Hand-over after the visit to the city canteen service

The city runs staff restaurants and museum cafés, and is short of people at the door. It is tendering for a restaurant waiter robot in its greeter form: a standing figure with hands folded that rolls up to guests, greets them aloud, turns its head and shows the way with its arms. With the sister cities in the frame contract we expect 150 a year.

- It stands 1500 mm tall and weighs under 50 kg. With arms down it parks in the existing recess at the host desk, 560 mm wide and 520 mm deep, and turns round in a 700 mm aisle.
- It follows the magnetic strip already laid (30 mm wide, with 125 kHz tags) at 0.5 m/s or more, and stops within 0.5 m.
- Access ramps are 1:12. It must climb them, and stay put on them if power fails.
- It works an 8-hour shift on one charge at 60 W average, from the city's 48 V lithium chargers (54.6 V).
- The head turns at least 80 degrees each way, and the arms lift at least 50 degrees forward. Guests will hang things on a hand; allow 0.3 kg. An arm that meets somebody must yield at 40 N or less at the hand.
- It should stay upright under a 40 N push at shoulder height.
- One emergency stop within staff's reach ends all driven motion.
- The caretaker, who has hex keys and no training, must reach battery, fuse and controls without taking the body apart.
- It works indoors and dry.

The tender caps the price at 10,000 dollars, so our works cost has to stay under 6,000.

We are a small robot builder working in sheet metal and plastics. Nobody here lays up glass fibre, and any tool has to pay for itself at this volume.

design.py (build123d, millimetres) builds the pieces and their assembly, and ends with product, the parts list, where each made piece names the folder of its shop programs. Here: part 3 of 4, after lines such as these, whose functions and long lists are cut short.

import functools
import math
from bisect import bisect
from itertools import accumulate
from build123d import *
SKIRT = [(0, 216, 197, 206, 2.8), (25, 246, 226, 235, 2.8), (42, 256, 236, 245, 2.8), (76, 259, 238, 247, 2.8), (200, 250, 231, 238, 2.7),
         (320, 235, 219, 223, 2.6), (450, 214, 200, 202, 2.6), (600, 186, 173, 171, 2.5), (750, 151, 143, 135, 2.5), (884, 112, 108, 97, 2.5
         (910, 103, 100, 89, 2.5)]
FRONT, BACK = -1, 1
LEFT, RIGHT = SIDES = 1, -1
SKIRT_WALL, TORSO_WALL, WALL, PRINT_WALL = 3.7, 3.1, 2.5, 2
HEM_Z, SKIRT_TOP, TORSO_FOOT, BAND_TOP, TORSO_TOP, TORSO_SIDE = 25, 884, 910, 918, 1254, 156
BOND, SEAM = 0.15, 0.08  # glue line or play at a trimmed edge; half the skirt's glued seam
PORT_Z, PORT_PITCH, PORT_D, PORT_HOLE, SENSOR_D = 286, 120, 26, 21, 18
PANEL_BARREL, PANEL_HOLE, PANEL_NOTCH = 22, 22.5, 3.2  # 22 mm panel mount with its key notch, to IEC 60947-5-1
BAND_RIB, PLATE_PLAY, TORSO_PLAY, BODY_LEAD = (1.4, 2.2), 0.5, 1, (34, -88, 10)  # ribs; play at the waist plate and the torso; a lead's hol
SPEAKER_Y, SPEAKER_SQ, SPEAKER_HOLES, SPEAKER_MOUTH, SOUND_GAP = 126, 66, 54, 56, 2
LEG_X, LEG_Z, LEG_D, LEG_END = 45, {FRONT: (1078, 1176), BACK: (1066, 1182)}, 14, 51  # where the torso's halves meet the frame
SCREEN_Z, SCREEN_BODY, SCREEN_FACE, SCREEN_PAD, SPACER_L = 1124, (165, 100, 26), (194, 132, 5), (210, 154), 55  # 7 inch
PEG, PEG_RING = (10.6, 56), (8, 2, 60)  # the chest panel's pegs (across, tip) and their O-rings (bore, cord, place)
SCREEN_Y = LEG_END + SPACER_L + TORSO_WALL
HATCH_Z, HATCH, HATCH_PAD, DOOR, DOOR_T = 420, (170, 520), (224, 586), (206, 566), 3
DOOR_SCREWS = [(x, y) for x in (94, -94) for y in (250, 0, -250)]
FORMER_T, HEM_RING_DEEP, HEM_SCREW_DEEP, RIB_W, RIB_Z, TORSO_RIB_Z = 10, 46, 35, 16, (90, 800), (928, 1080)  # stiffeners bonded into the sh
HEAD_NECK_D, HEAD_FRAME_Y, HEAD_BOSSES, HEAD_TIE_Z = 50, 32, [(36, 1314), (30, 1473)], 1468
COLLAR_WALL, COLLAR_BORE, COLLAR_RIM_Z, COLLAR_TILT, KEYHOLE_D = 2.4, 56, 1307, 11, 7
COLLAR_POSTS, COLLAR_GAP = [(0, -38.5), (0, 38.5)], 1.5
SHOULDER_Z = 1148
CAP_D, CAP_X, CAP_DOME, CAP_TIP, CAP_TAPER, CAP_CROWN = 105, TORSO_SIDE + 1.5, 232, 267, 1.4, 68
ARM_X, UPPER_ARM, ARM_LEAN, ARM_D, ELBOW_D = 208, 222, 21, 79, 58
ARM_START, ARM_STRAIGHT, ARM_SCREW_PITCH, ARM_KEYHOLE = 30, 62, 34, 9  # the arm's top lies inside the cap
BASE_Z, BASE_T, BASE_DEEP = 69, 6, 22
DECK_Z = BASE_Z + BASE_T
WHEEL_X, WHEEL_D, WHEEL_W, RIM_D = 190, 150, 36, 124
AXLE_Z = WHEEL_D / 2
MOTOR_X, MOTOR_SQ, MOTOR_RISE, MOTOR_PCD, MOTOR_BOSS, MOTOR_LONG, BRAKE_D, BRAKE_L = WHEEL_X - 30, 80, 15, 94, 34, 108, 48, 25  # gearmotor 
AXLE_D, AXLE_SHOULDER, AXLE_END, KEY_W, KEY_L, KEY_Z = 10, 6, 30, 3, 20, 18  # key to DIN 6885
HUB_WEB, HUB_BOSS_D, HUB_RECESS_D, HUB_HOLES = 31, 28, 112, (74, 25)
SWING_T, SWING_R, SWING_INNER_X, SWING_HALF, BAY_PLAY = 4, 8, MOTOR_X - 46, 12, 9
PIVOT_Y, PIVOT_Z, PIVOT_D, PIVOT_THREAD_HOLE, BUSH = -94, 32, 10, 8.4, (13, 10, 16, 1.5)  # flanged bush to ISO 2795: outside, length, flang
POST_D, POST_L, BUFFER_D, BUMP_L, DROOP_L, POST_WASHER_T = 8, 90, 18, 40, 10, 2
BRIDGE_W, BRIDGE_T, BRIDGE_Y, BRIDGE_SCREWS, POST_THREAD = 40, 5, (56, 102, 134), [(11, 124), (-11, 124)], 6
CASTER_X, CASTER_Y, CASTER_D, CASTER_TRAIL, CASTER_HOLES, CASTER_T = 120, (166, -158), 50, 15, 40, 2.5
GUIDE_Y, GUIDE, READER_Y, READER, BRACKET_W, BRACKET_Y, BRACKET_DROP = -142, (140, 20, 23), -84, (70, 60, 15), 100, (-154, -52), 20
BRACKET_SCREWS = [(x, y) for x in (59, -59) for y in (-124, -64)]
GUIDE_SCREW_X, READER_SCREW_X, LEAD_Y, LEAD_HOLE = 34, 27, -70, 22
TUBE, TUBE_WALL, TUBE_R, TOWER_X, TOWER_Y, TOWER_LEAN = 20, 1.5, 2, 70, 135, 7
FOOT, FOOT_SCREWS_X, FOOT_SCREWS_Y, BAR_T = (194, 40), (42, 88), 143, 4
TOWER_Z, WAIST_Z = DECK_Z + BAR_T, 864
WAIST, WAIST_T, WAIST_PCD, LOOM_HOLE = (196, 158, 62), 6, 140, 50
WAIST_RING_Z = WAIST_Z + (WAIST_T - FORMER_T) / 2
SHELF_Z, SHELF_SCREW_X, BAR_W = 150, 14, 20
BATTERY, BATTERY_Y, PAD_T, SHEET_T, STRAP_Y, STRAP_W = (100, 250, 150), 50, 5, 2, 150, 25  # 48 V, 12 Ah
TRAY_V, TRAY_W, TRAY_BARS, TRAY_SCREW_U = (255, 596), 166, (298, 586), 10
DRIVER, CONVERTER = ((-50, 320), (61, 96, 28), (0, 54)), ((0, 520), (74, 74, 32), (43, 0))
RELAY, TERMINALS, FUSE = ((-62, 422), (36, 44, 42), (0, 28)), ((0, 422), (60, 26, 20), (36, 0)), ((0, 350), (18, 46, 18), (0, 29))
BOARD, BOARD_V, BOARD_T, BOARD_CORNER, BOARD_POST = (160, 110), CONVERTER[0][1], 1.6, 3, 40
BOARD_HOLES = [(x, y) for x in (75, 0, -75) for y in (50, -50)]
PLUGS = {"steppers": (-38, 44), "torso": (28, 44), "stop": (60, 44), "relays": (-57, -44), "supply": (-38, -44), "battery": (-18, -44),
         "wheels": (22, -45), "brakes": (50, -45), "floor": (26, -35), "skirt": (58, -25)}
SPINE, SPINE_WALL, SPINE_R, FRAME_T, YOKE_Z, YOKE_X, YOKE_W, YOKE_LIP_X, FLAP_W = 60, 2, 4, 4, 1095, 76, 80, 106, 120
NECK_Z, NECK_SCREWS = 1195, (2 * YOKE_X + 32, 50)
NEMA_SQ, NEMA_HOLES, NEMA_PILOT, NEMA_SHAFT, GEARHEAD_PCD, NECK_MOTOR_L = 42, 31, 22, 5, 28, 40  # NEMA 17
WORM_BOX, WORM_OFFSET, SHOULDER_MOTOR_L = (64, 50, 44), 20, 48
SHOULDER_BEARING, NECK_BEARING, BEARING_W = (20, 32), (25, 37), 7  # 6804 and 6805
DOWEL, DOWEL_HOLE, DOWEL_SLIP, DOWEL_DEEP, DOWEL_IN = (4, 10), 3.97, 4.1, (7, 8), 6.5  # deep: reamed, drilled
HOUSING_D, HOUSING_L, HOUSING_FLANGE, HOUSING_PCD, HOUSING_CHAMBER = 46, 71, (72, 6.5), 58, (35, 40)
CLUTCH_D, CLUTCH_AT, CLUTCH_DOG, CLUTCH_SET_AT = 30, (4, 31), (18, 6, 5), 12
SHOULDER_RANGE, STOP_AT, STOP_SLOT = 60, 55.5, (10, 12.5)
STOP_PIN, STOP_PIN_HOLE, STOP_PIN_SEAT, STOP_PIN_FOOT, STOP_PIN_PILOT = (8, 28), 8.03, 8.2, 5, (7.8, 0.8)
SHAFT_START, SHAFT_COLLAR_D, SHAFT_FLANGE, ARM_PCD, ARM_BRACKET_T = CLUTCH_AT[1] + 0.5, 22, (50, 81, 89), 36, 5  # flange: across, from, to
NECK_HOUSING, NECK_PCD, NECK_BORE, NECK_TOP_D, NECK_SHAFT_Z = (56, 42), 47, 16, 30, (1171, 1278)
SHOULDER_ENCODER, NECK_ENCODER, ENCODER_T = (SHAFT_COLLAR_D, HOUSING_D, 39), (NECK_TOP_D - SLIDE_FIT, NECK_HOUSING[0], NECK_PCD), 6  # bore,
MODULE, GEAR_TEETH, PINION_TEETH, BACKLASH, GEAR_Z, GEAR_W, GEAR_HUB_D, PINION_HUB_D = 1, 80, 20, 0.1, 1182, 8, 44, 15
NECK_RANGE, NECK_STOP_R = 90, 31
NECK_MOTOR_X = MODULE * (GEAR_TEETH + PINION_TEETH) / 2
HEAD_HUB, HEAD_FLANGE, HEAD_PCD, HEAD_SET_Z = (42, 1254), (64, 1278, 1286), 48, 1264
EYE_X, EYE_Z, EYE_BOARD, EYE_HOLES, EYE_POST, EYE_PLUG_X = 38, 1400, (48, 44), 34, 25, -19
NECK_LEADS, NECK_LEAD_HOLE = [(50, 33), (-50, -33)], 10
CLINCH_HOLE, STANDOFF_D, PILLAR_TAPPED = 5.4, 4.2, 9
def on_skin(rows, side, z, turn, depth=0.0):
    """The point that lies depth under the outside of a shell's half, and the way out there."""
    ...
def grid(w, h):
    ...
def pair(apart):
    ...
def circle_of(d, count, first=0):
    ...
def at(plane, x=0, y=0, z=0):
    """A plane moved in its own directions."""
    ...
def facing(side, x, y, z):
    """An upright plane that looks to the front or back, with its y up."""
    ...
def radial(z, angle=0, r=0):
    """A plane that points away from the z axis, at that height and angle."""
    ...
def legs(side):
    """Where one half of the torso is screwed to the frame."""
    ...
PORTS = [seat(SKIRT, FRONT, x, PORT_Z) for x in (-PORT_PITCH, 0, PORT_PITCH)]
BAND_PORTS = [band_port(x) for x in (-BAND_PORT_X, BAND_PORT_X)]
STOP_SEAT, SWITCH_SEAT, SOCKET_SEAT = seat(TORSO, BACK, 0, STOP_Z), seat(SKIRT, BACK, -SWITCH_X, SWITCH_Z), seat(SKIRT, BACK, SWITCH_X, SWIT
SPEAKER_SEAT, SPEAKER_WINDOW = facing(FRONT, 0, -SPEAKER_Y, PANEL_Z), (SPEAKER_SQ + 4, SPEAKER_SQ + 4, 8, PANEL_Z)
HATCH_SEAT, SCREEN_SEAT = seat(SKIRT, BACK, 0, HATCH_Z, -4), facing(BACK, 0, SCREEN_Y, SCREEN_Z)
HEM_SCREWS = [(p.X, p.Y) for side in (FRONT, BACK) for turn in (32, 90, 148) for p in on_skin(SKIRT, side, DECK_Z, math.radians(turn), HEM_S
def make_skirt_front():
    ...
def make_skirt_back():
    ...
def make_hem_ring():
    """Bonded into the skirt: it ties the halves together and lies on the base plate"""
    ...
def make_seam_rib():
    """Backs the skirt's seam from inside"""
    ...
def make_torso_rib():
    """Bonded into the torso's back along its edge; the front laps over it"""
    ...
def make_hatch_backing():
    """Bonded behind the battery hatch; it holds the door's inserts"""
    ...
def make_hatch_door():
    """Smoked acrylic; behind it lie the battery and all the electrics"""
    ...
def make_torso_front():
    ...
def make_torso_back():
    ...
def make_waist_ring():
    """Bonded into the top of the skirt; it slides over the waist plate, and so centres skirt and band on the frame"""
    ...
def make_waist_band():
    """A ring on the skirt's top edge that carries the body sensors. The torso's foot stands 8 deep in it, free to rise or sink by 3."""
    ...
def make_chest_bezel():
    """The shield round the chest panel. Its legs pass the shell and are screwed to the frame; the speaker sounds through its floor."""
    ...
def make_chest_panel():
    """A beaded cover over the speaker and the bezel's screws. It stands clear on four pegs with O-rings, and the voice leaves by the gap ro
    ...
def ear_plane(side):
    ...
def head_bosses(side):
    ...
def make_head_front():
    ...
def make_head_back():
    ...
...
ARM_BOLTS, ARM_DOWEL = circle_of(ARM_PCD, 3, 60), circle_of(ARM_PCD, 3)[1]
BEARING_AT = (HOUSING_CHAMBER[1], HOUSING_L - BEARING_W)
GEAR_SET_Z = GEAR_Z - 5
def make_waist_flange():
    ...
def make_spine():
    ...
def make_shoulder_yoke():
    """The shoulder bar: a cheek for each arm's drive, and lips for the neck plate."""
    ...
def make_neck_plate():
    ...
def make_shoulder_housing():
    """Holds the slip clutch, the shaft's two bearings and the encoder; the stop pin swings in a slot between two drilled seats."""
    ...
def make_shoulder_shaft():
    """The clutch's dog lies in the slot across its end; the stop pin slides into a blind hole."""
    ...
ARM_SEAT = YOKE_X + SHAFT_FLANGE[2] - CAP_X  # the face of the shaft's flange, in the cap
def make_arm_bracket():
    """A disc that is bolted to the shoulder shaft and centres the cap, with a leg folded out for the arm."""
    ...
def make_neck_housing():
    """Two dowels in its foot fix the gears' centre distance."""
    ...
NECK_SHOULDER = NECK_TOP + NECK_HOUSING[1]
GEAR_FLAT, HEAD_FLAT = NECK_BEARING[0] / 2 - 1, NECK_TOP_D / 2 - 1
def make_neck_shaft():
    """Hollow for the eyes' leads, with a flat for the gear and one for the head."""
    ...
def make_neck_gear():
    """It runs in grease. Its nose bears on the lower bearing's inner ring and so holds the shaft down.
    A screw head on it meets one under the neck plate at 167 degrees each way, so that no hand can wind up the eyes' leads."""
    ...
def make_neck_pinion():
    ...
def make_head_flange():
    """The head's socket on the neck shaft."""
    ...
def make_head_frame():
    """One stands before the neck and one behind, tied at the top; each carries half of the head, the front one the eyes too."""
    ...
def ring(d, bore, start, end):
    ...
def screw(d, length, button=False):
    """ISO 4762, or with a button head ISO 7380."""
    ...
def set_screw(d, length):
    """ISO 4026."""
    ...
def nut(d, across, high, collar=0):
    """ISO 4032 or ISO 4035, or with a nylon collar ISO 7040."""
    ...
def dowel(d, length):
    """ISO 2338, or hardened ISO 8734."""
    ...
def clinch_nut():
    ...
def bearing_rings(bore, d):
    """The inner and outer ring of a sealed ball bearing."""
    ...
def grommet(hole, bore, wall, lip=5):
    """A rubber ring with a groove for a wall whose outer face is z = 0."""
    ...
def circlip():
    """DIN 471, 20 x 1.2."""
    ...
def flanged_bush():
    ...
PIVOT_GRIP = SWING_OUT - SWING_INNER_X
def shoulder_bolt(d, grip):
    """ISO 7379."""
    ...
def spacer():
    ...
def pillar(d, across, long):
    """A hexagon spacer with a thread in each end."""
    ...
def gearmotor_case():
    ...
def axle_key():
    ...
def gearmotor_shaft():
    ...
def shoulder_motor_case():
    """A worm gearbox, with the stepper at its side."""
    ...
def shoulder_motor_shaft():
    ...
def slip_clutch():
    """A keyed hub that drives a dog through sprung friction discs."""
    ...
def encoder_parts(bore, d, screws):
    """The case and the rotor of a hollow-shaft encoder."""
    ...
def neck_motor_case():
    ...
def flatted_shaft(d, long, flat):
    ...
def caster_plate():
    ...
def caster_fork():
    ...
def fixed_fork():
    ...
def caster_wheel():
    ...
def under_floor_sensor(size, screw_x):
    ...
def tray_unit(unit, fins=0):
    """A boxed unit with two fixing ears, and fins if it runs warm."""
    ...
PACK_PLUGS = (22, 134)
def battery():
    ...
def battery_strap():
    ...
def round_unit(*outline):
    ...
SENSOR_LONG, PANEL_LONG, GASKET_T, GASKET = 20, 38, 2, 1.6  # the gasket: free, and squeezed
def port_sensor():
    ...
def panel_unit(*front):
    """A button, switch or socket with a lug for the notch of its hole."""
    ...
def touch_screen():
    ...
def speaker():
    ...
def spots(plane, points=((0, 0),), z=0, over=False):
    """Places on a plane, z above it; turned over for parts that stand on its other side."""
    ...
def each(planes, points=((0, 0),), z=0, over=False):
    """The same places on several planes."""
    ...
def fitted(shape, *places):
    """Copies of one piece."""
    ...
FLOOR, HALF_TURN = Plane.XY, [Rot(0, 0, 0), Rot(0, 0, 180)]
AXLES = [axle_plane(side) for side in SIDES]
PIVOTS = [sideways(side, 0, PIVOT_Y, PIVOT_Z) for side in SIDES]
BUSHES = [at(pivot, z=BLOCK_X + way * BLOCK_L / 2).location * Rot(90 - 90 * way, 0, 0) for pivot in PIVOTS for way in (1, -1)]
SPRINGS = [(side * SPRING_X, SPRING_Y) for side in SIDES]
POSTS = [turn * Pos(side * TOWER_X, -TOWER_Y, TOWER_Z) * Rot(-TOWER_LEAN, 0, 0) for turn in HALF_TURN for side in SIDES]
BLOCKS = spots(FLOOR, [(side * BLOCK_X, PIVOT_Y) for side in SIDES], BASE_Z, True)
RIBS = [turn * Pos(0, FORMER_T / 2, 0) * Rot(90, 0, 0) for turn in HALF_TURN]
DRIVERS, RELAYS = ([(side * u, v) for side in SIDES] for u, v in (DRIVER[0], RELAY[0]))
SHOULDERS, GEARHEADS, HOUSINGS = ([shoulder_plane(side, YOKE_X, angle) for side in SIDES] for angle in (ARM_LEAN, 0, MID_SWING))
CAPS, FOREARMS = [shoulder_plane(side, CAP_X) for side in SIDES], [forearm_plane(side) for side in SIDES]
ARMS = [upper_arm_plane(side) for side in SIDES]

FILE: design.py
KEYHOLES = [Plane(cap.location * at(ARM_SOCKET, x, y, CAP_TAPER * (ARM_X + x - CAP_X) / (CAP_DOME - CAP_X) - CAP_D / 2).location) for cap in CAPS for x, y in ARM_SCREWS]
SET_SCREWS = [Plane(shoulder.location * radial(CLUTCH_SET_AT).location) for shoulder in SHOULDERS]
STOP_PINS = [Plane(shoulder.location * radial(STOP_AT, 180, -STOP_PIN_FOOT).location) for shoulder in SHOULDERS]
GEAR_SET = radial(GEAR_SET_Z, 180)
PINION = Plane(Pos(NECK_MOTOR_X, 0, 0) * Rot(0, 0, 180 / PINION_TEETH))
PINION_SET = Plane(PINION.location * radial(GEAR_SET_Z).location)
NECK_BEARINGS = [Pos(0, 0, NECK_TOP + z) for z in (0, NECK_HOUSING[1] - BEARING_W)]
EARS = [ear_plane(side).offset(BOND) for side in SIDES]
EYES = [Plane((side * EYE_X, SHEET_T - HEAD_FRAME_Y - EYE_POST, EYE_Z), x_dir=(side, 0, 0), z_dir=(0, -1, 0)) for side in SIDES]
TIE_ENDS, TIE_L = [facing(side, 0, side * HEAD_FRAME_Y, HEAD_TIE_Z) for side in (FRONT, BACK)], 2 * (HEAD_FRAME_Y - SHEET_T)
PANELS = [(STOP_SEAT, TORSO_WALL), (SWITCH_SEAT, SKIRT_WALL), (SOCKET_SEAT, SKIRT_WALL)]
UNDER_PANELS = [plane.offset(-wall - GASKET) for plane, wall in PANELS]


# ---------------------------------------------------------------- words for the product's lists
def copies(name, count=1, batch=0):
    """The names of one batch of copies."""
    return [f"{name}-{batch * count + k + 1}" for k in range(count)]


def set_of(batch, *names):
    """That batch of each: a name for one copy, or (name, count)."""
    return [copy for name in names for copy in (copies(name, 1, batch) if isinstance(name, str) else copies(*name, batch))]


def put(names, way=None, travel=20, **how):
    return {"put": [names] if isinstance(names, str) else names, **({"from": way, "travel": travel} if way else {}), **how}


def group(name, *steps):
    return {"group": name, "steps": list(steps)}


def made(material, finish, *names):
    return {name: {"folder": name.lower().replace(" ", "_"), "material": material, "finish": finish} for name in names}


def standard(size, *names):
    return {name: {"bought": size} for name in names}


def unit(what, finish, grams, material="steel", **more):
    return {"bought": what, "finish": finish, "material": material, "grams": grams, **more}


def threads(d, pitch, start, end, points=((0, 0),), male=False):
    return [{"male": male, "d": d, "pitch": pitch, "from": [x, y, start], "to": [x, y, end]} for x, y in points]


def joined(how, firsts, *seconds):
    """Each of firsts to each of seconds."""
    return [[a, b, how] for a in ([firsts] if isinstance(firsts, str) else firsts) for b in seconds]


UP, DOWN, AHEAD, ASTERN = Vector(0, 0, 1), Vector(0, 0, -1), Vector(0, -1, 0), Vector(0, 1, 0)
HANDED = [(0, LEFT, "left"), (1, RIGHT, "right")]


def drive_steps(k, side, hand):
    """One wheel with its motor, swing arm and spring; all go in from below."""
    out, arm = Vector(side, 0, 0), f"{hand.title()} swing arm-1"
    return [group(f"{hand} pivot", put(copies("Pivot block", 1, k)), put(f"Pivot bush-{2 * k + 1}", out), put(f"Pivot bush-{2 * k + 2}", -out), put(copies("Block dowel", 2, k), UP)),
            put(f"@{hand} pivot", DOWN), put(copies("Block screw", 2, k), UP), put(copies("Spring bridge", 1, k), UP), put(copies("Bridge screw", 2, k), UP),
            put(copies("Bump buffer", 1, k), DOWN, 60), put(copies("Wheel spring", 1, k), DOWN, 60),
            group(f"{hand} wheel", put(copies("Wheel hub", 1, k)), put(copies("Tyre", 1, k), out, 45)),
            group(f"{hand} drive", put(arm), put(set_of(k, "Wheel motor", "Wheel motor shaft"), -out, 45), put(copies("Motor screw", 4, k), out),
                  put(copies("Wheel key", 1, k), AXLES[k].x_dir, 10), put(f"@{hand} wheel", out, 45), put(copies("Wheel washer", 1, k), out), put(copies("Wheel screw", 1, k), out)),
            put(f"@{hand} drive", DOWN, 160), put(copies("Pivot bolt", 1, k), out, 65), put(copies("Pivot nut", 1, k), -out),
            group(f"{hand} guide", put(copies("Spring bolt", 1, k)), put(copies("Spring washer", 1, k), UP, 105), put(copies("Droop buffer", 1, k), UP, 105)),
            put(f"@{hand} guide", DOWN, 105)]


def shoulder_steps(k, side, hand):
    """One arm's motor with its clutch, then its shaft in its housing."""
    out, aside = Vector(side, 0, 0), SET_SCREWS[k].z_dir
    return [put(set_of(k, "Shoulder motor", "Shoulder motor shaft"), path=[-out * 32, UP * 100]), put(copies("Gearhead screw", 4, k), out),
            put(copies("Shoulder key", 1, k), aside, 10), put(copies("Slip clutch", 1, k), out, 30), put(copies("Shoulder set screw", 1, k), aside),
            group(f"{hand} shaft", put(copies("Shoulder shaft", 1, k)), put(copies("Arm dowel", 1, k), out)),
            group(f"{hand} shoulder", put(copies("Shoulder housing", 1, k)), put(copies("Housing dowel", 2, k), -out),
                  put(set_of(2 * k, "Shoulder bearing inner", "Shoulder bearing outer"), -out, 50),
                  put(set_of(2 * k + 1, "Shoulder bearing inner", "Shoulder bearing outer"), out),
                  put(set_of(k, "Shoulder encoder", "Shoulder encoder rotor"), out), put(copies("Encoder screw", 2, k), out), put(f"@{hand} shaft", out, 60),
                  put(copies("Circlip", 1, k), -out, 45), put(copies("Stop pin", 1, k), STOP_PINS[k].z_dir, 35)),
            put(f"@{hand} shoulder", out, 40), put(copies("Housing screw", 4, k), out, 90)]


def arm_steps(k, side, hand):
    """The arm's pieces, keyed to each other, are bonded; it is then pushed up into its cap and screwed to the bracket."""
    out, down, along = Vector(side, 0, 0), forward(ARM_LEAN), FOREARMS[k].z_dir
    return [put(copies("Arm bracket", 1, k), out), put(copies("Arm bolt", 3, k), out, 80), put(copies("Shoulder cap", 1, k), out, 85),
            group(f"{hand} arm", put(copies("Arm plug", 1, k)), put(copies("Arm insert", 2, k), -down), put(copies("Upper arm", 1, k), down),
                  put(copies("Elbow", 1, k), down, 70), put(copies("Forearm", 1, k), along, 35), put(f"{hand.title()} hand-1", along, 45)),
            put(f"@{hand} arm", path=[down * 24, AHEAD * 120]), put(copies("Arm screw", 2, k), -down, 100), put(copies("Cap plug", 2, k), -down)]


def panel_steps(k, name):
    """A button, switch or socket between its two gaskets."""
    out = PANELS[k][0].z_dir
    return [put(f"Panel gasket-{k + 1}", out, 5), put(name, out, 50), put(f"Panel gasket-{k + 4}", -out, 40), put(f"Panel nut-{k + 1}", -out, 40)]


def port_steps(name, ports, first):
    """Sensors, each pushed into its grommet."""
    return [put(copy, port.z_dir, 30) for k, port in enumerate(ports) for copy in (f"Port grommet-{first + k}", f"{name}-{k + 1}")]


def via(plane, point, way, body="chassis"):
    """A point of a cable and the way that it runs there, both in a plane's own directions."""
    return [body, plane.from_local_coords(point), (plane.from_local_coords(way) - plane.origin).normalized()]


def cable(d, colour, *points):
    return {"d": d, "finish": f"{colour} rubber", "through": list(points)}


X, Y, Z = Vector(1, 0, 0), Vector(0, 1, 0), Vector(0, 0, 1)
PACK_END = facing(BACK, 0, BATTERY_Y + BATTERY[1] / 2 + 12, BATTERY_Z + PACK_PLUGS[1])


def on_tray(u, v, high, way):
    return via(TRAY, (u, v, high), way)


def end_of(unit, way):
    """How far up the tray a unit's upper or lower end lies."""
    return unit[0][1] + way * unit[1][1] / 2


def plug(name, aside=0):
    """Out of one of the controller's plugs, and off the nearer edge of the board."""
    x, y = PLUGS[name][0] + aside, PLUGS[name][1]
    way = math.copysign(1, y)
    return [via(BOARD_SEAT, (x, y, BOARD_T), Z), via(BOARD_SEAT, (x, way * (BOARD[1] / 2 + 5), 20), Y * way)]


def up_spine(name, x, y, aside=0):
    """From a plug through the waist, the spine and the yoke's grommet."""
    return [*plug(name, aside), on_tray((PLUGS[name][0] + aside) * 0.7, TRAY_V[1] + 18, 24, (0, 1, -1.5)), via(FLOOR, (x, y, WAIST_Z - 20), Z), via(FLOOR, (x, y, YOKE_Z + FRAME_T), Z)]


def down_tower(name, side, aside, high):
    """From a plug down the outside of a rear post, clear of the pack's way out."""
    return [*plug(name, aside), on_tray(-side * 70, 370, high + 10, (-side, -1.5, 0)), on_tray(-side * 90, 280, high, -Y), via(FLOOR, (side * 90, high + 50, 170), (0, -1, -3))]


def on_wall(side, z, turn, way):
    return via(FLOOR, on_skin(SKIRT, side, z, math.radians(turn), SKIRT_WALL + RIB_W + 4)[0], way)


def round_skirt(aside, z):
    """From the skirt's plug, with a loop of slack, along the skirt's wall and over its seam rib at that height."""
    return [*plug("skirt", aside), on_tray(104 + aside / 2, 400 + aside, 50, (1, 0, -0.6)), on_wall(BACK, z, 155, (-1, -3, 0)), on_wall(BACK, z, 180, -Y),
            on_wall(FRONT, z, 155, (1, -3, 0)), on_wall(FRONT, z, 135, (1, -1, 0))]


def paired_cables(k, side, hand):
    """The cables that left and right have alike."""
    top, motor_z, motor_x, (lead_x, lead_y) = end_of(DRIVER, 1), AXLE_Z + MOTOR_RISE, YOKE_X - FRAME_T - (WORM_BOX[2] + NEMA_SQ) / 2, (side * 14, side * 52)
    return [cable(4, "black", on_tray(-side * 25, end_of(TERMINALS, -1), 12, -Y), on_tray(-side * 25, top, 12, -Y)),
            cable(6, "black", on_tray(-side * 72, end_of(DRIVER, -1), 16, -Y), via(FLOOR, (side * 98, 108, 285), (0, -1, -2)), via(FLOOR, (side * 96, 36, 178), (0, -3, -1)),
                  via(FLOOR, (side * 86, 0, motor_z + (MOTOR_SQ - 3) / 2), -Z, f"{hand} swing")),
            cable(3, "grey", *down_tower("brakes", side, -side * 2.5, 44), via(FLOOR, (side * 52, 66, 102), (-side, -1, -1)),
                  via(FLOOR, (side * (MOTOR_X - MOTOR_LONG - BRAKE_L / 2), BRAKE_D / 2, motor_z), -Y, f"{hand} swing")),
            cable(3, "grey", *plug("wheels", -side * 5), on_tray(-side * 34, top + 16, 54, -Y), on_tray(-side * 36, top - 7, SHEET_T + DRIVER[1][2], -Z)),
            cable(3, "grey", *round_skirt(7 + 2 * side, 400 - 3 * side)[:-1], on_wall(FRONT, 460, 135 + side, (1, 0, 2)), on_wall(FRONT, 640, 105 - 10 * side, (1, 1, 5)),
                  via(FLOOR, (side * BODY_LEAD[0], BODY_LEAD[1], WAIST_Z), Z),
                  via(BAND_PORTS[1 - k], (0, -SENSOR_D / 2, 4 - SENSOR_LONG), Y)),
            cable(4, "black", *up_spine("steppers", lead_x, -side * 3, -side * 10), via(FLOOR, (side * 12, -side * 26, SHOULDER_Z - WORM_OFFSET), -Y * side),
                  via(FLOOR, (side * motor_x, -lead_y, SHOULDER_Z - WORM_OFFSET), X * side)),
            cable(3, "grey", *up_spine("torso", lead_x, side * 4, -side * 12), via(FLOOR, (side * 19, side * 26, 1118), Y * side), via(FLOOR, (side * 50, lead_y, 1122), X * side),
                  via(FLOOR, (side * 120, lead_y, 1140), X * side), via(GEARHEADS[k], (0, HOUSING_D / 2, HOUSING_L + ENCODER_T / 2), -Y)),
            cable(2, "yellow", *up_spine("stop", side * 3, 7, -side * 1.25), via(FLOOR, (side * 7, 36, 1114), Y), via(FLOOR, (side * 7, 62, 1088), -Z),
                  via(STOP_SEAT, (-side * 3, (PANEL_BARREL - 4) / 2, 8 - PANEL_LONG), -Y)),
            cable(2, "grey", *up_spine("torso", side * 2, -13, -side * 1.25), via(FLOOR, (side * 4, -40, 1122), -Y), via(SPEAKER_SEAT, (side * 8, 0, -30), Z)),
            cable(3, "blue", *up_spine("torso", side * 3, 0, -side * 5), via(FLOOR, (side * 3, 0, NECK_SHAFT_Z[0] - 10), Z), via(FLOOR, (side * 3, 0, HEAD_FLANGE[2]), Z, "head"),
                  via(FLOOR, (side * 12, 0, EYE_Z - 40), Z, "head"), via(EYES[k], (EYE_PLUG_X, 0, 0), Z, "head"))]


def to_neck(k, name, aside):
    """From a plug up between the shoulders' gearboxes, and through one of the neck plate's grommets."""
    side = SIDES[k]
    return [*up_spine(name, side * 8, side * 11, aside), via(FLOOR, (side * 18, side * 30, 1142), (side, side * 0.5, 1)), via(FLOOR, (*NECK_LEADS[k], NECK_Z - 12), Z),
            via(FLOOR, (*NECK_LEADS[k], NECK_TOP + 8), Z)]


if __name__ == "__main__":
    shoulder_inner, shoulder_outer = bearing_rings(*SHOULDER_BEARING)
    neck_inner, neck_outer = bearing_rings(*NECK_BEARING)
    shoulder_encoder, shoulder_rotor = encoder_parts(*SHOULDER_ENCODER)
    neck_encoder, neck_rotor = encoder_parts(*NECK_ENCODER)

    assembly = Compound(children=[
        Pos(0, 0, BASE_Z) * make_base_plate(),  # Base plate
        *fitted(caster_plate(), spots(FLOOR, CASTERS, BASE_Z)),  # Caster plate
        *fitted(caster_fork(), spots(FLOOR, CASTERS, BASE_Z)),  # Caster fork
        *fitted(caster_wheel(), [place * Pos(CASTER_AXLE) * Rot(0, 90, 0) for place in spots(FLOOR, CASTERS, BASE_Z)]),  # Caster wheel
        *fitted(fixed_fork(), spots(FLOOR, TIP_WHEELS, BASE_Z)),  # Guard fork
        *fitted(caster_wheel(), [place * Pos(TIP_AXLE) * Rot(0, 90, 0) for place in spots(FLOOR, TIP_WHEELS, BASE_Z)]),  # Guard wheel
        *fitted(screw(5, 8), spots(FLOOR, CASTER_SCREWS + TIP_SCREWS, BASE_Z - CASTER_T, True)),  # Caster screw
        Pos() * make_left_swing_arm(),  # Left swing arm
        Pos() * make_right_swing_arm(),  # Right swing arm
        *fitted(gearmotor_case(), each(AXLES)),  # Wheel motor
        *fitted(gearmotor_shaft(), each(AXLES)),  # Wheel motor shaft
        *fitted(screw(5, 12), each(AXLES, MOTOR_SCREWS, SWING_T)),  # Motor screw
        *fitted(axle_key(), each(AXLES)),  # Wheel key
        *fitted(make_wheel_hub(), each(AXLES)),  # Wheel hub
        *fitted(make_tyre(), each(AXLES, z=WHEEL_X - MOTOR_X)),  # Tyre
        *fitted(ring(15, 5.3, 0, 2), each(AXLES, z=HUB_WEB)),  # Wheel washer
        *fitted(screw(5, 10), each(AXLES, z=HUB_WEB + 2)),  # Wheel screw
        *fitted(make_pivot_block(), BLOCKS),  # Pivot block
        *fitted(dowel(*DOWEL), spots(FLOOR, PIVOT_DOWELS, BASE_Z - DOWEL_IN)),  # Block dowel
        *fitted(screw(5, 16), spots(FLOOR, PIVOT_SCREWS, DECK_Z)),  # Block screw
        *fitted(flanged_bush(), BUSHES),  # Pivot bush
        *fitted(shoulder_bolt(PIVOT_D, PIVOT_GRIP), each(PIVOTS, z=SWING_OUT)),  # Pivot bolt
        *fitted(nut(8, 13, 6.8, 2.4), each(PIVOTS, z=SWING_INNER_X - SWING_T, over=True)),  # Pivot nut
        *fitted(make_spring_bridge(), [Pos(x, 0, 0) for x, _ in SPRINGS]),  # Spring bridge
        *fitted(screw(5, 10), spots(FLOOR, BRIDGE_FEET, DECK_Z + BRIDGE_T)),  # Bridge screw
        *fitted(shoulder_bolt(POST_D, POST_L), spots(FLOOR, SPRINGS, POST_Z, True)),  # Spring bolt
        *fitted(ring(24, 8.4, 0, POST_WASHER_T), spots(FLOOR, SPRINGS, POST_Z)),  # Spring washer
        *fitted(make_wheel_spring(), spots(FLOOR, SPRINGS, SPRING_Z)),  # Wheel spring
        *fitted(ring(BUFFER_D, POST_D - 0.2, 0, DROOP_L), spots(FLOOR, SPRINGS, POST_Z + POST_WASHER_T)),  # Droop buffer
        *fitted(ring(BUFFER_D, POST_D - 0.2, 0, BUMP_L), spots(FLOOR, SPRINGS, SPRING_TOP - BUMP_L)),  # Bump buffer
        Pos(0, 0, BASE_Z) * make_sensor_bracket(),  # Sensor bracket
        *fitted(screw(4, 6), spots(FLOOR, BRACKET_SCREWS, BASE_Z - SHEET_T, True)),  # Bracket screw
        Pos(0, GUIDE_Y, BASE_Z - BRACKET_DROP) * under_floor_sensor(GUIDE, GUIDE_SCREW_X),  # Guide bar
        Pos(0, READER_Y, BASE_Z - BRACKET_DROP) * under_floor_sensor(READER, READER_SCREW_X),  # Tag reader
        *fitted(screw(4, 10), spots(FLOOR, SENSOR_SCREWS, BASE_Z - BRACKET_DROP + SHEET_T)),  # Sensor screw
        Pos(0, LEAD_Y, DECK_Z) * grommet(LEAD_HOLE, LEAD_HOLE - 3, BASE_T, 4),  # Base grommet

        *fitted(make_tower_foot(), [turn * Pos(0, TOWER_Y, DECK_Z) for turn in HALF_TURN[::-1]]),  # Tower foot
        *fitted(screw(5, 10), spots(FLOOR, FOOT_SCREWS, TOWER_Z)),  # Foot screw
        *fitted(make_tower_post(), POSTS),  # Tower post
        *fitted(make_shelf_bar(), [turn * Pos(0, -SHELF_Y, SHELF_Z) for turn in HALF_TURN]),  # Shelf bar
        *fitted(make_tray_bar(), spots(POST_FACE, [(0, v) for v in TRAY_BARS])),  # Tray bar
        Pos(0, 0, WAIST_Z) * make_waist_plate(),  # Waist plate
        Pos(0, 0, SHELF_Z + BAR_T) * make_battery_tray(),  # Battery tray
        *fitted(screw(4, 6, True), spots(FLOOR, SHELF_SCREWS, BATTERY_Z - PAD_T)),  # Shelf screw
        Pos(0, BATTERY_Y, BATTERY_Z - PAD_T) * make_battery_pad(),  # Battery pad
        Pos(0, BATTERY_Y, BATTERY_Z) * battery(),  # Battery
        Pos(0, STRAP_Y, BATTERY_Z) * battery_strap(),  # Battery strap
        TRAY.location * make_electronics_tray(),  # Electronics tray
        *fitted(screw(4, 6), spots(TRAY, TRAY_SCREWS, SHEET_T)),  # Tray screw
        *fitted(clinch_nut(), spots(TRAY, FIXINGS, 0, True)),  # Tray nut
        *fitted(screw(4, 8), spots(TRAY, FIXINGS, SHEET_T + 3)),  # Unit screw
        *fitted(tray_unit(DRIVER, 7), spots(TRAY, DRIVERS, SHEET_T)),  # Wheel driver
        *fitted(tray_unit(CONVERTER, 9), spots(TRAY, CONVERTER[:1], SHEET_T)),  # Converter
        *fitted(tray_unit(RELAY), spots(TRAY, RELAYS, SHEET_T)),  # Relay
        *fitted(tray_unit(TERMINALS), spots(TRAY, TERMINALS[:1], SHEET_T)),  # Terminal block
        *fitted(tray_unit(FUSE), spots(TRAY, FUSE[:1], SHEET_T)),  # Fuse
        *fitted(pillar(3, 5.5, BOARD_POST), spots(BOARD_SEAT, BOARD_HOLES, -BOARD_POST)),  # Board standoff
        BOARD_SEAT.location * make_controller_board(),  # Controller board
        *fitted(screw(3, 6), spots(BOARD_SEAT, BOARD_HOLES, BOARD_T), spots(BOARD_SEAT, BOARD_HOLES, -BOARD_POST - SHEET_T, True), each(EYES, EYE_SCREWS, BOARD_T)),  # Board screw

        Pos() * make_skirt_front(),  # Skirt front
        Pos() * make_skirt_back(),  # Skirt back
        Pos(0, 0, DECK_Z) * make_hem_ring(),  # Hem ring
        *fitted(ring(7, 6, -10, 0), spots(FLOOR, HEM_SCREWS, DECK_Z, True)),  # Hem insert
        *fitted(screw(6, 16), spots(FLOOR, HEM_SCREWS, BASE_Z, True)),  # Hem screw
        *fitted(make_seam_rib(), RIBS),  # Seam rib
        HATCH_SEAT.offset(-SKIRT_WALL - BOND - FORMER_T).location * make_hatch_backing(),  # Hatch backing
        *fitted(ring(5, 4, -6, 0), spots(HATCH_SEAT, DOOR_SCREWS, -SKIRT_WALL - BOND)),  # Door insert
        HATCH_SEAT.location * make_hatch_door(),  # Hatch door
        *fitted(screw(4, 12, True), spots(HATCH_SEAT, DOOR_SCREWS, DOOR_T)),  # Door screw
        *fitted(grommet(PORT_HOLE, SENSOR_D - 0.5, SKIRT_WALL), each(PORTS + BAND_PORTS)),  # Port grommet
        *fitted(port_sensor(), each(PORTS)),  # Ultrasonic ranger
        Pos(0, 0, WAIST_RING_Z) * make_waist_ring(),  # Waist ring

        Pos() * make_waist_band(),  # Waist band
        *fitted(port_sensor(), each(BAND_PORTS)),  # Body sensor
        STOP_SEAT.location * panel_unit((28, 10), (20, 10), (20, 17), (38, 17), (40, 23), (30, 28)),  # Stop button
        SWITCH_SEAT.location * panel_unit((28, 8), (24, 12), (16, 12), (16, 10)),  # Main switch
        SOCKET_SEAT.location * panel_unit((28, 3), (22, 3), (22, 7), (26, 7), (26, 11), (23, 12)),  # Charge socket
        *fitted(ring(28, PANEL_HOLE, 0, GASKET_T), each([plane for plane, _ in PANELS], z=GASKET - GASKET_T), each(UNDER_PANELS)),  # Panel gasket
        *fitted(nut(PANEL_BARREL, 27, 5), each(UNDER_PANELS, over=True)),  # Panel nut

        Pos(0, 0, FLANGE_Z) * make_waist_flange(),  # Waist flange
        *fitted(screw(6, 10), spots(FLOOR, circle_of(WAIST_PCD, 6), SPINE_Z)),  # Waist screw
        Pos(0, 0, SPINE_Z) * make_spine(),  # Spine
        Pos() * make_shoulder_yoke(),  # Shoulder yoke
        Pos(0, 0, YOKE_Z + FRAME_T) * grommet(LOOM_HOLE - 8, LOOM_HOLE - 13, FRAME_T),  # Yoke grommet
        *fitted(shoulder_motor_case(), each(GEARHEADS, z=-FRAME_T)),  # Shoulder motor
        *fitted(shoulder_motor_shaft(), each(SHOULDERS, z=-FRAME_T)),  # Shoulder motor shaft
        *fitted(axle_key(), each(SHOULDERS, z=-FRAME_T)),  # Shoulder key
        *fitted(slip_clutch(), each(SHOULDERS)),  # Slip clutch
        *fitted(screw(3, 8), each(GEARHEADS, circle_of(GEARHEAD_PCD, 4, 45))),  # Gearhead screw
        *fitted(make_shoulder_housing(), each(HOUSINGS)),  # Shoulder housing
        *fitted(screw(4, 10), each(HOUSINGS, HOUSING_SCREWS, HOUSING_FLANGE[1])),  # Housing screw
        *fitted(dowel(*DOWEL), each(HOUSINGS, pair(HOUSING_PCD), DOWEL_IN, True)),  # Housing dowel
        *fitted(shoulder_inner, [shoulder.offset(z).location for shoulder in SHOULDERS for z in BEARING_AT]),  # Shoulder bearing inner
        *fitted(shoulder_outer, [shoulder.offset(z).location for shoulder in SHOULDERS for z in BEARING_AT]),  # Shoulder bearing outer
        *fitted(make_shoulder_shaft(), each(SHOULDERS)),  # Shoulder shaft
        *fitted(circlip(), each(SHOULDERS, z=BEARING_AT[0] - 1.2)),  # Circlip
        *fitted(set_screw(4, 8), each(SET_SCREWS, z=KEY_FOOT + KEY_W + 8)),  # Shoulder set screw
        *fitted(dowel(*STOP_PIN), each(STOP_PINS)),  # Stop pin
        *fitted(shoulder_encoder, each(HOUSINGS, z=HOUSING_L)),  # Shoulder encoder
        *fitted(shoulder_rotor, each(SHOULDERS, z=HOUSING_L)),  # Shoulder encoder rotor
        *fitted(screw(3, 12), each(HOUSINGS, pair(SHOULDER_ENCODER[2]), HOUSING_L + ENCODER_T), spots(FLOOR, pair(NECK_ENCODER[2]), NECK_SHOULDER + ENCODER_T)),  # Encoder screw
        *fitted(dowel(4, 12), each(CAPS, [ARM_DOWEL], ARM_SEAT - 7)),  # Arm dowel
        *fitted(make_arm_bracket(), each(CAPS)),  # Arm bracket
        *fitted(screw(6, 12), each(CAPS, ARM_BOLTS, ARM_SEAT + ARM_BRACKET_T)),  # Arm bolt
        *fitted(make_shoulder_cap(), each(CAPS)),  # Shoulder cap
        *fitted(round_unit((ARM_KEYHOLE + 0.2, -3), (ARM_KEYHOLE + 0.2, 0), (ARM_KEYHOLE + 2, 0), (ARM_KEYHOLE + 1, 0.6)), each(KEYHOLES, over=True)),  # Cap plug
        *fitted(make_arm_plug(), each(ARMS, z=ARM_START)),  # Arm plug
        *fitted(ring(6, 5, -10, 0), each(ARMS, ARM_SCREWS, ARM_START, True)),  # Arm insert
        *fitted(screw(5, 12), each(ARMS, ARM_SCREWS, ARM_START - ARM_BRACKET_T, True)),  # Arm screw
        *fitted(make_upper_arm(), each(ARMS)),  # Upper arm
        *fitted(make_elbow(), each(FOREARMS)),  # Elbow
        *fitted(make_forearm(), each(FOREARMS)),  # Forearm
        hand_plane(LEFT).location * make_left_hand(),  # Left hand
        hand_plane(RIGHT).location * make_right_hand(),  # Right hand

        Pos() * make_neck_plate(),  # Neck plate
        *fitted(screw(4, 8), spots(FLOOR, grid(*NECK_SCREWS), NECK_TOP)),  # Neck plate screw
        *fitted(grommet(NECK_LEAD_HOLE, NECK_LEAD_HOLE - 3, FRAME_T, 3), spots(FLOOR, NECK_LEADS, NECK_TOP)),  # Neck grommet
        Pos(0, 0, NECK_TOP) * make_neck_housing(),  # Neck housing
        *fitted(screw(4, 10), spots(FLOOR, circle_of(NECK_PCD, 4, 45), NECK_Z, True)),  # Neck housing screw
        *fitted(dowel(*DOWEL), spots(FLOOR, pair(NECK_PCD), NECK_TOP + DOWEL_IN, True)),  # Neck dowel
        Pos(0, 0, NECK_SHOULDER) * neck_encoder,  # Neck encoder
        Pos(0, 0, NECK_SHOULDER) * neck_rotor,  # Neck encoder rotor
        *fitted(neck_inner, NECK_BEARINGS),  # Neck bearing inner
        *fitted(neck_outer, NECK_BEARINGS),  # Neck bearing outer
        Pos() * make_neck_shaft(),  # Neck shaft
        Pos(0, 0, GEAR_Z) * make_neck_gear(),  # Neck gear
        GEAR_SET.offset(GEAR_FLAT + 10).location * set_screw(5, 10),  # Gear set screw
        *fitted(screw(4, 8), spots(FLOOR, [(NECK_STOP_R, 0)], GEAR_Z + GEAR_W), spots(FLOOR, [(-NECK_STOP_R, 0)], NECK_Z, True)),  # Neck stop screw
        *fitted(neck_motor_case(), spots(FLOOR, [(NECK_MOTOR_X, 0)], NECK_TOP, True)),  # Neck motor
        *fitted(flatted_shaft(NEMA_SHAFT, 24, 0.5), spots(PINION, z=NECK_TOP, over=True)),  # Neck motor shaft
        *fitted(screw(3, 8), spots(at(FLOOR, NECK_MOTOR_X), grid(NEMA_HOLES, NEMA_HOLES), NECK_Z, True)),  # Neck motor screw
        PINION.offset(GEAR_Z).location * make_neck_pinion(),  # Neck pinion
        PINION_SET.offset(2 + 5).location * set_screw(3, 5),  # Pinion set screw

        Pos() * make_torso_front(),  # Torso front
        Pos() * make_chest_bezel(),  # Chest bezel
        *fitted(screw(4, 8), each(legs(FRONT), z=3)),  # Bezel screw
        *fitted(ring(4, 3, -4, 0), spots(SPEAKER_SEAT, grid(SPEAKER_HOLES, SPEAKER_HOLES), over=True)),  # Speaker insert
        SPEAKER_SEAT.location * speaker(),  # Speaker
        *fitted(screw(3, 6), spots(SPEAKER_SEAT, grid(SPEAKER_HOLES, SPEAKER_HOLES), -2, True)),  # Speaker screw
        Pos() * make_chest_panel(),  # Chest panel
        *fitted(Solid.make_torus((PEG_RING[0] + PEG_RING[1]) / 2, PEG_RING[1] / 2), each(legs(FRONT), z=PEG_RING[2])),  # Peg ring
        *fitted(spacer(), each(legs(BACK)), spots(FLOOR, COLLAR_POSTS, NECK_TOP)),  # Spacer
        Pos() * make_torso_back(),  # Torso back
        *fitted(make_torso_rib(), RIBS),  # Torso rib
        SCREEN_SEAT.location * touch_screen(),  # Touch screen
        *fitted(screw(4, 16, True), each(legs(BACK), z=SCREEN_Y - LEG_END + SCREEN_FACE[2])),  # Screen screw
        Pos(0, 0, SEAM / 2) * COLLAR_RIM.location * make_collar(),  # Collar
        *fitted(screw(4, 12, True), spots(FLOOR, COLLAR_POSTS, TORSO_TOP + SEAM / 2 + COLLAR_WALL)),  # Collar screw
        Pos() * make_scarf(),  # Scarf

        Pos(0, 0, HEAD_HUB[1]) * make_head_flange(),  # Head flange
        radial(HEAD_SET_Z, 90, HEAD_FLAT + 6).location * set_screw(5, 6),  # Head set screw
        *fitted(make_head_frame(), HALF_TURN),  # Head frame
        *fitted(screw(5, 10), spots(FLOOR, circle_of(HEAD_PCD, 4, 225), HEAD_FLANGE[2] + SHEET_T)),  # Frame screw
        *fitted(pillar(4, 7, TIE_L), spots(TIE_ENDS[0], z=-SHEET_T, over=True)),  # Head tie
        *fitted(screw(4, 8), each(TIE_ENDS)),  # Tie screw
        *fitted(ring(STANDOFF_D, 3, 0, EYE_POST), each(EYES, EYE_SCREWS, -EYE_POST)),  # Eye standoff
        *fitted(make_eye_board(), each(EYES)),  # Eye board
        Pos() * make_head_front(),  # Head front
        Pos() * make_visor(),  # Visor
        *fitted(ring(5, 4, -6, 0), each(head_bosses(FRONT), over=True)),  # Head insert
        *fitted(clinch_nut(), each(head_bosses(BACK), z=-SHEET_T, over=True)),  # Head nut
        *fitted(screw(4, 8), each(head_bosses(FRONT), z=-SHEET_T, over=True), each(head_bosses(BACK), z=WALL)),  # Head screw
        Pos() * make_head_back(),  # Head back
        *fitted(make_ear_ring(), each(EARS)),  # Ear ring
        *fitted(make_ear_cap(), each(EARS, z=3)),  # Ear cap
    ])

    WHITE, PINK, STEEL, BARE = "white paint", "#e0385a paint", "dark grey paint", "aluminium"
    GEARMOTOR = "brushless geared motor, frame 80, 48 V 60 W, 40:1, with Hall sensors and a spring-applied brake 12 V, 0.06 N m with hand release"
    GEARED_STEPPER, STEPPER = "NEMA 17 stepper motor 1.5 A, 0.55 N m, with self-locking worm gearbox 60:1", "NEMA 17 stepper motor 1.2 A, 0.4 N m"
    CASTER, GUARD = (f"{kind} plate castor, polyurethane wheel 50 x 20, 40 kg" for kind in ("swivel", "fixed oval"))
    ARM_SENSOR, NECK_SENSOR = (f"absolute magnetic encoder with hollow shaft {bore}, 5 V, analogue output" for bore in (SHAFT_COLLAR_D, NECK_TOP_D))
    PANEL_THREAD = threads(PANEL_BARREL, 1, GASKET, -16, male=True)

    pieces = {
        **made("ABS", WHITE, "Skirt front", "Skirt back", "Torso front", "Torso back", "Head front", "Head back", "Upper arm", "Forearm"),
        **made("ABS", PINK, "Waist band", "Chest bezel", "Collar", "Shoulder cap"),
        **made("PA12", WHITE, "Chest panel", "Elbow", "Left hand", "Right hand"),
        **made("PA12", PINK, "Ear ring"),
        **made("PA12", "light grey paint", "Ear cap"),
        **made("acrylic", "#101418 plastic", "Visor", "Hatch door"),
        **made("ABS", "white plastic", "Hem ring", "Waist ring", "Seam rib", "Torso rib", "Hatch backing", "Arm plug"),
        **made("mild steel S235", STEEL, "Base plate", "Spring bridge", "Tower foot", "Tower post", "Shelf bar", "Tray bar", "Waist plate",
               "Waist flange", "Spine", "Shoulder yoke", "Neck plate", "Arm bracket"),
        **made("structural steel S355", STEEL, "Left swing arm", "Right swing arm"),
        **made("free-cutting steel 11SMnPb30", "blackened steel", "Shoulder shaft"),
        **made("aluminium 6061-T6", BARE, "Wheel hub", "Pivot block", "Shoulder housing", "Neck housing", "Neck shaft", "Neck gear", "Head flange"),
        **made("aluminium 5052-H32", BARE, "Sensor bracket", "Battery tray", "Electronics tray", "Head frame"),
        **made("brass C360", "brass", "Neck pinion"),
        **made("spring steel", "blackened steel", "Wheel spring"),
        **made("rubber", "black rubber", "Tyre", "Battery pad"),
        **made("FR4", "green plastic", "Controller board", "Eye board"),

        "Wheel motor": unit(GEARMOTOR, "black paint", 2150, threads=threads(5, 0.8, 0, -12, MOTOR_SCREWS)),
        "Wheel motor shaft": unit(GEARMOTOR, "steel", 48, threads=threads(5, 0.8, AXLE_END, AXLE_END - 10)),
        "Shoulder motor": unit(GEARED_STEPPER, "black paint", 780, threads=threads(3, 0.5, 0, -8, circle_of(GEARHEAD_PCD, 4, 45))),
        "Shoulder motor shaft": unit(GEARED_STEPPER, "steel", 27),
        "Slip clutch": unit("friction torque limiter 30 x 27, bore 10 with keyway, dog output, set to 8 N m", "blackened steel", 120,
                            threads=[{"male": False, "d": 4, "pitch": 0.7, "from": [CLUTCH_D / 2, 0, CLUTCH_SET_AT], "to": [KEYWAY, 0, CLUTCH_SET_AT]}]),
        "Shoulder encoder": unit(ARM_SENSOR, "black plastic", 12, "PBT"),
        "Shoulder encoder rotor": unit(ARM_SENSOR, "black plastic", 3, "PBT"),
        "Neck encoder": unit(NECK_SENSOR, "black plastic", 16, "PBT"),
        "Neck encoder rotor": unit(NECK_SENSOR, "black plastic", 4, "PBT"),
        "Neck motor": unit(STEPPER, "black paint", 280, threads=threads(3, 0.5, 0, -4.5, grid(NEMA_HOLES, NEMA_HOLES))),
        "Neck motor shaft": unit(STEPPER, "steel", 6),
        "Caster plate": unit(CASTER, "zinc steel", 60),
        "Caster fork": unit(CASTER, "zinc steel", 80),
        "Caster wheel": unit(CASTER, "grey plastic", 60, "polyurethane"),
        "Guard fork": unit(GUARD, "zinc steel", 70),
        "Guard wheel": unit(GUARD, "grey plastic", 60, "polyurethane"),
        "Battery": unit("lithium-ion battery pack 48 V 12 Ah with handle, protection board, thermistor and fused, reverse-blocked charge port", "blue plastic", 4500, "ABS"),
        "Battery strap": unit("hook-and-loop strap 25 x 600", "black fabric", 20, "fabric"),
        "Wheel driver": unit("brushless motor driver 48 V 5 A", "black paint", 220, "aluminium"),
        "Converter": unit("DC converter 48 V to 12 V 10 A", BARE, 350, "aluminium"),
        "Relay": unit("two-pole power relay 60 V 20 A, coil 12 V", "black plastic", 90, "PBT"),
        "Terminal block": unit("screw terminal block, 6 ways, 25 A", "black plastic", 90, "brass"),
        "Fuse": unit("fuse holder with blade fuse 58 V 15 A", "black plastic", 30, "PBT"),
        "Stop button": unit("emergency stop button 22 mm, latching, normally closed", "red plastic", 45, "PC", threads=PANEL_THREAD),
        "Main switch": unit("key switch 22 mm, 60 V 15 A", "chrome", 55, "zinc", threads=PANEL_THREAD),
        "Charge socket": unit("panel socket 22 mm with cap, two poles and an inhibit pin, 60 V 5 A", "chrome", 30, "zinc", threads=PANEL_THREAD),
        "Panel nut": unit("panel nut M22 x 1", "black plastic", 2, "PA6", threads=threads(PANEL_BARREL, 1, 0, 5)),
        "Panel gasket": unit("rubber gasket 22 x 28 x 2", "black rubber", 0.3, "rubber"),
        "Touch screen": unit("touch screen 7 inch 800 x 480, 12 V 4 W", "black plastic", 450, "ABS"),
        "Speaker": unit("loudspeaker 66 mm, 8 ohm 3 W", "black paint", 120),
        "Guide bar": unit("magnetic guide sensor, 8 points, 12 V", "black paint", 150, "aluminium", threads=threads(4, 0.7, 0, -9, grid(2 * GUIDE_SCREW_X, 0)[::2])),
        "Tag reader": unit("RFID tag reader 125 kHz, 12 V", "grey plastic", 70, "ABS", threads=threads(4, 0.7, 0, -9, grid(2 * READER_SCREW_X, 0)[::2])),
        "Ultrasonic ranger": unit("ultrasonic range sensor 18 mm, 5 V", "black plastic", 20, "ABS"),
        "Body sensor": unit("infrared body sensor 18 mm, 5 V", "black plastic", 20, "ABS"),
        "Scarf": unit("square polyester scarf 700 x 700", "#2a7fe0 fabric", 40, "fabric"),
        "Port grommet": unit("rubber grommet 17.5 x 21 x 3.7", "black rubber", 1, "rubber"),
        "Base grommet": unit("rubber grommet 19 x 22 x 6", "black rubber", 2, "rubber"),
        "Yoke grommet": unit("rubber grommet 37 x 42 x 4", "black rubber", 3, "rubber"),
        "Neck grommet": unit("rubber grommet 7 x 10 x 4", "black rubber", 0.4, "rubber"),
        "Droop buffer": unit("rubber buffer sleeve 7.8 x 18 x 10", "black rubber", 2.5, "rubber"),
        "Bump buffer": unit("rubber buffer sleeve 7.8 x 18 x 40", "black rubber", 10, "rubber"),
        "Cap plug": unit("rubber blanking plug for a hole of 9", "#e0385a rubber", 0.3, "rubber"),
        "Stop pin": unit("hardened dowel pin ISO 8734, 8 x 28", "steel", 11),
        **dict.fromkeys(("Wheel key", "Shoulder key"), unit("parallel key DIN 6885 A 3 x 3 x 20", "steel", 1.4)),
        "Wheel washer": unit("thick washer DIN 7349, 5.3 x 15 x 2", "zinc steel", 2.4),
        "Spring washer": unit("large washer ISO 7093, 8.4 x 24 x 2", "zinc steel", 6),
        "Pivot bush": unit("flanged sintered bronze bush 10 x 13 x 10", "bronze", 5, "bronze"),
        "Pivot bolt": unit("shoulder screw ISO 7379, 10 x 50, M8", "blackened steel", 46, threads=threads(8, 1.25, -PIVOT_GRIP, -PIVOT_GRIP - 13, male=True)),
        "Spring bolt": unit("shoulder screw ISO 7379, 8 x 90, M6", "blackened steel", 43, threads=threads(POST_THREAD, 1, -POST_L, -POST_L - 11, male=True)),
        "Circlip": unit("circlip DIN 471, 20 x 1.2", "blackened steel", 1.3, "spring steel", flexible=True),
        "Spacer": unit("hexagon spacer M4 x 55, male and female", "brass", 19, "brass",
                       threads=threads(4, 0.7, 0, -6, male=True) + threads(4, 0.7, SPACER_L, SPACER_L - 12)),
        **{name: unit(f"hexagon spacer M{d} x {long}, female at both ends", "brass", grams, "brass",
                      threads=threads(d, pitch, 0, PILLAR_TAPPED) + threads(d, pitch, long, long - PILLAR_TAPPED))
           for name, d, pitch, long, grams in (("Board standoff", 3, 0.5, BOARD_POST, 8), ("Head tie", 4, 0.7, TIE_L, 20))},

        **standard("BEARING 6804", "Shoulder bearing inner", "Shoulder bearing outer"),
        **standard("BEARING 6805", "Neck bearing inner", "Neck bearing outer"),
        **standard("ISO4762 M3x6", "Board screw", "Speaker screw"),
        **standard("ISO4762 M3x8", "Gearhead screw", "Neck motor screw"),
        **standard("ISO4762 M3x12", "Encoder screw"),
        **standard("ISO4762 M4x6", "Bracket screw", "Tray screw"),
        **standard("ISO4762 M4x8", "Unit screw", "Head screw", "Neck plate screw", "Neck stop screw", "Bezel screw", "Tie screw"),
        **standard("ISO4762 M4x10", "Sensor screw", "Housing screw", "Neck housing screw"),
        **standard("ISO4762 M5x8", "Caster screw"),
        **standard("ISO4762 M5x10", "Foot screw", "Wheel screw", "Frame screw", "Bridge screw"),
        **standard("ISO4762 M5x12", "Motor screw", "Arm screw"),
        **standard("ISO4762 M5x16", "Block screw"),
        **standard("ISO4762 M6x10", "Waist screw"),
        **standard("ISO4762 M6x12", "Arm bolt"),
        **standard("ISO4762 M6x16", "Hem screw"),
        **standard("ISO7380 M4x6", "Shelf screw"),
        **standard("ISO7380 M4x12", "Door screw", "Collar screw"),
        **standard("ISO7380 M4x16", "Screen screw"),
        **standard("ISO4026 M3x5", "Pinion set screw"),
        **standard("ISO4026 M4x8", "Shoulder set screw"),
        **standard("ISO4026 M5x6", "Head set screw"),
        **standard("ISO4026 M5x10", "Gear set screw"),
        **standard("ORING 8x2", "Peg ring"),
        **standard("ISO7040 M8", "Pivot nut"),
        **standard("ISO2338 4x10", "Block dowel", "Housing dowel", "Neck dowel"),
        **standard("ISO2338 4x12", "Arm dowel"),
        **standard("INSERT M3x4", "Speaker insert"),
        **standard("INSERT M4x6", "Door insert", "Head insert"),
        **standard("INSERT M5x10", "Arm insert"),
        **standard("INSERT M6x10", "Hem insert"),
        **standard("CLINCH M4", "Tray nut", "Head nut"),
        **standard("STANDOFF M3x25", "Eye standoff"),
    }

    bodies = {"chassis": ["Base plate-1"],
              "head": set_of(0, "Neck shaft", ("Neck bearing inner", 2), "Neck gear", "Gear set screw", "Neck stop screw", "Head flange", "Head set screw", ("Head frame", 2),
                             ("Frame screw", 4), ("Eye standoff", 4), ("Eye board", 2), "Head front", "Visor", ("Head insert", 4), ("Head nut", 4), ("Head screw", 8),
                             "Head back", ("Ear ring", 2), ("Ear cap", 2), "Head tie", ("Tie screw", 2), "Neck encoder rotor") + copies("Board screw", 4, 3),
              "neck pinion": set_of(0, "Neck pinion", "Neck motor shaft", "Pinion set screw")}
    joints = [{"name": "neck", "type": "hinge", "on": "chassis", "moves": "head", "at": [0, 0, NECK_TOP], "axis": UP, "range": [-NECK_RANGE, NECK_RANGE]},
              {"name": "neck pinion", "type": "hinge", "on": "chassis", "moves": "neck pinion", "at": [NECK_MOTOR_X, 0, GEAR_Z], "axis": UP}]
    drives = [{"joint": "neck", "by": ["Neck motor-1", "Neck motor shaft-1"], "rated": 0.8, "peak": 1, "speed": 60}]
    stops, springs, joins = [], [], []

    for k, side, hand in HANDED:
        swing, wheel, arm, swing_arm = f"{hand} swing", f"{hand} wheel", f"{hand} arm", f"{hand.title()} swing arm-1"
        bodies[swing] = [swing_arm] + set_of(k, "Wheel motor", ("Motor screw", 4), "Pivot bolt", "Pivot nut")
        bodies[wheel] = set_of(k, "Wheel motor shaft", "Wheel key", "Wheel hub", "Tyre", "Wheel washer", "Wheel screw")
        bodies[arm] = [f"{hand.title()} hand-1"] + set_of(
            k, "Shoulder motor shaft", "Shoulder shaft", ("Shoulder bearing inner", 2), "Circlip", "Shoulder set screw", "Stop pin", "Arm dowel", "Shoulder key", "Slip clutch",
            "Shoulder encoder rotor", "Arm bracket", ("Arm bolt", 3), "Shoulder cap", ("Cap plug", 2), "Arm plug", ("Arm insert", 2), ("Arm screw", 2), "Upper arm", "Elbow", "Forearm")
        # The right hand lies over the left, so the right arm rises first and comes down last; the absolute encoders tell where both stand, also after a push.
        joints += [{"name": swing, "type": "hinge", "on": "chassis", "moves": swing, "at": [side * BLOCK_X, PIVOT_Y, PIVOT_Z], "axis": [1, 0, 0],
                    "range": [DROOP, BUMP]},
                   {"name": wheel, "type": "hinge", "on": swing, "moves": wheel, "at": [side * WHEEL_X, 0, AXLE_Z], "axis": [1, 0, 0]},
                   {"name": f"{hand} shoulder", "type": "hinge", "on": "chassis", "moves": arm, "at": [side * ARM_X, 0, SHOULDER_Z], "axis": [-1, 0, 0],
                    "range": [0, SHOULDER_RANGE], **({"after": {"right shoulder": SHOULDER_RANGE}} if side == LEFT else {})}]
        drives += [{"joint": wheel, "by": set_of(k, "Wheel motor", "Wheel motor shaft"), "rated": 6.5, "peak": 8, "speed": 450, "brake": True},  # the gearhead limits the peak
                   {"joint": f"{hand} shoulder", "by": set_of(k, "Shoulder motor", "Shoulder motor shaft"), "rated": 5, "peak": 8, "speed": 30}]  # the clutch limits the peak
        stops += [{"joint": swing, "at": end, "between": [swing_arm, f"{name} buffer-{k + 1}"]} for name, end in (("Droop", DROOP), ("Bump", BUMP))]
        stops += [{"joint": f"{hand} shoulder", "at": end, "between": set_of(k, "Stop pin", "Shoulder housing")} for end in (0, SHOULDER_RANGE)]
        springs += [{"copy": f"Wheel spring-{k + 1}", "from": [swing, [*SPRINGS[k], SPRING_Z]], "to": ["chassis", [*SPRINGS[k], SPRING_TOP]]}]
        limb = set_of(k, "Arm plug", "Upper arm", "Elbow", "Forearm") + [f"{hand.title()} hand-1"]
        joins += [[a, b, "glue"] for a, b in zip(limb, limb[1:])] + [set_of(k, "Tyre", "Wheel hub") + ["glue"], set_of(k, "Ear cap", "Ear ring") + ["glue"]]
        for holder, held in (("Pivot block", [("Pivot bush", 2), ("Block dowel", 2)]), ("Arm plug", [("Arm insert", 2)]), ("Spring bolt", ["Droop buffer", "Bump buffer"]),
                             ("Shoulder housing", [("Shoulder bearing outer", 2), ("Housing dowel", 2)]), ("Shoulder shaft", ["Arm dowel"]),
                             ("Shoulder cap", [("Cap plug", 2)])):
            joins += joined("press", set_of(k, *held), f"{holder}-{k + 1}")
        joins += joined("glue", set_of(k, ("Shoulder bearing inner", 2), "Stop pin", "Shoulder encoder rotor"), f"Shoulder shaft-{k + 1}")  # retaining compound: nothing is pressed through the balls
        joins += joined("weld", copies("Tower post", 2, k), f"Tower foot-{k + 1}", f"Shelf bar-{k + 1}", "Waist plate-1")  # MIG fillets, as are all welds

    for k, (x, y) in enumerate(CASTERS):
        fork, wheel = f"caster fork {k + 1}", f"caster wheel {k + 1}"
        bodies |= {fork: copies("Caster fork", 1, k), wheel: copies("Caster wheel", 1, k)}
        joints += [{"name": fork, "type": "hinge", "on": "chassis", "moves": fork, "at": [x, y, BASE_Z], "axis": UP},
                   {"name": wheel, "type": "hinge", "on": fork, "moves": wheel, "at": Vector(x, y, BASE_Z) + CASTER_AXLE, "axis": [1, 0, 0]}]

    for k, (x, y) in enumerate(TIP_WHEELS):
        wheel = f"guard wheel {k + 1}"
        bodies[wheel] = copies("Guard wheel", 1, k)
        joints += [{"name": wheel, "type": "hinge", "on": "chassis", "moves": wheel, "at": Vector(x, y, BASE_Z) + TIP_AXLE, "axis": [1, 0, 0]}]
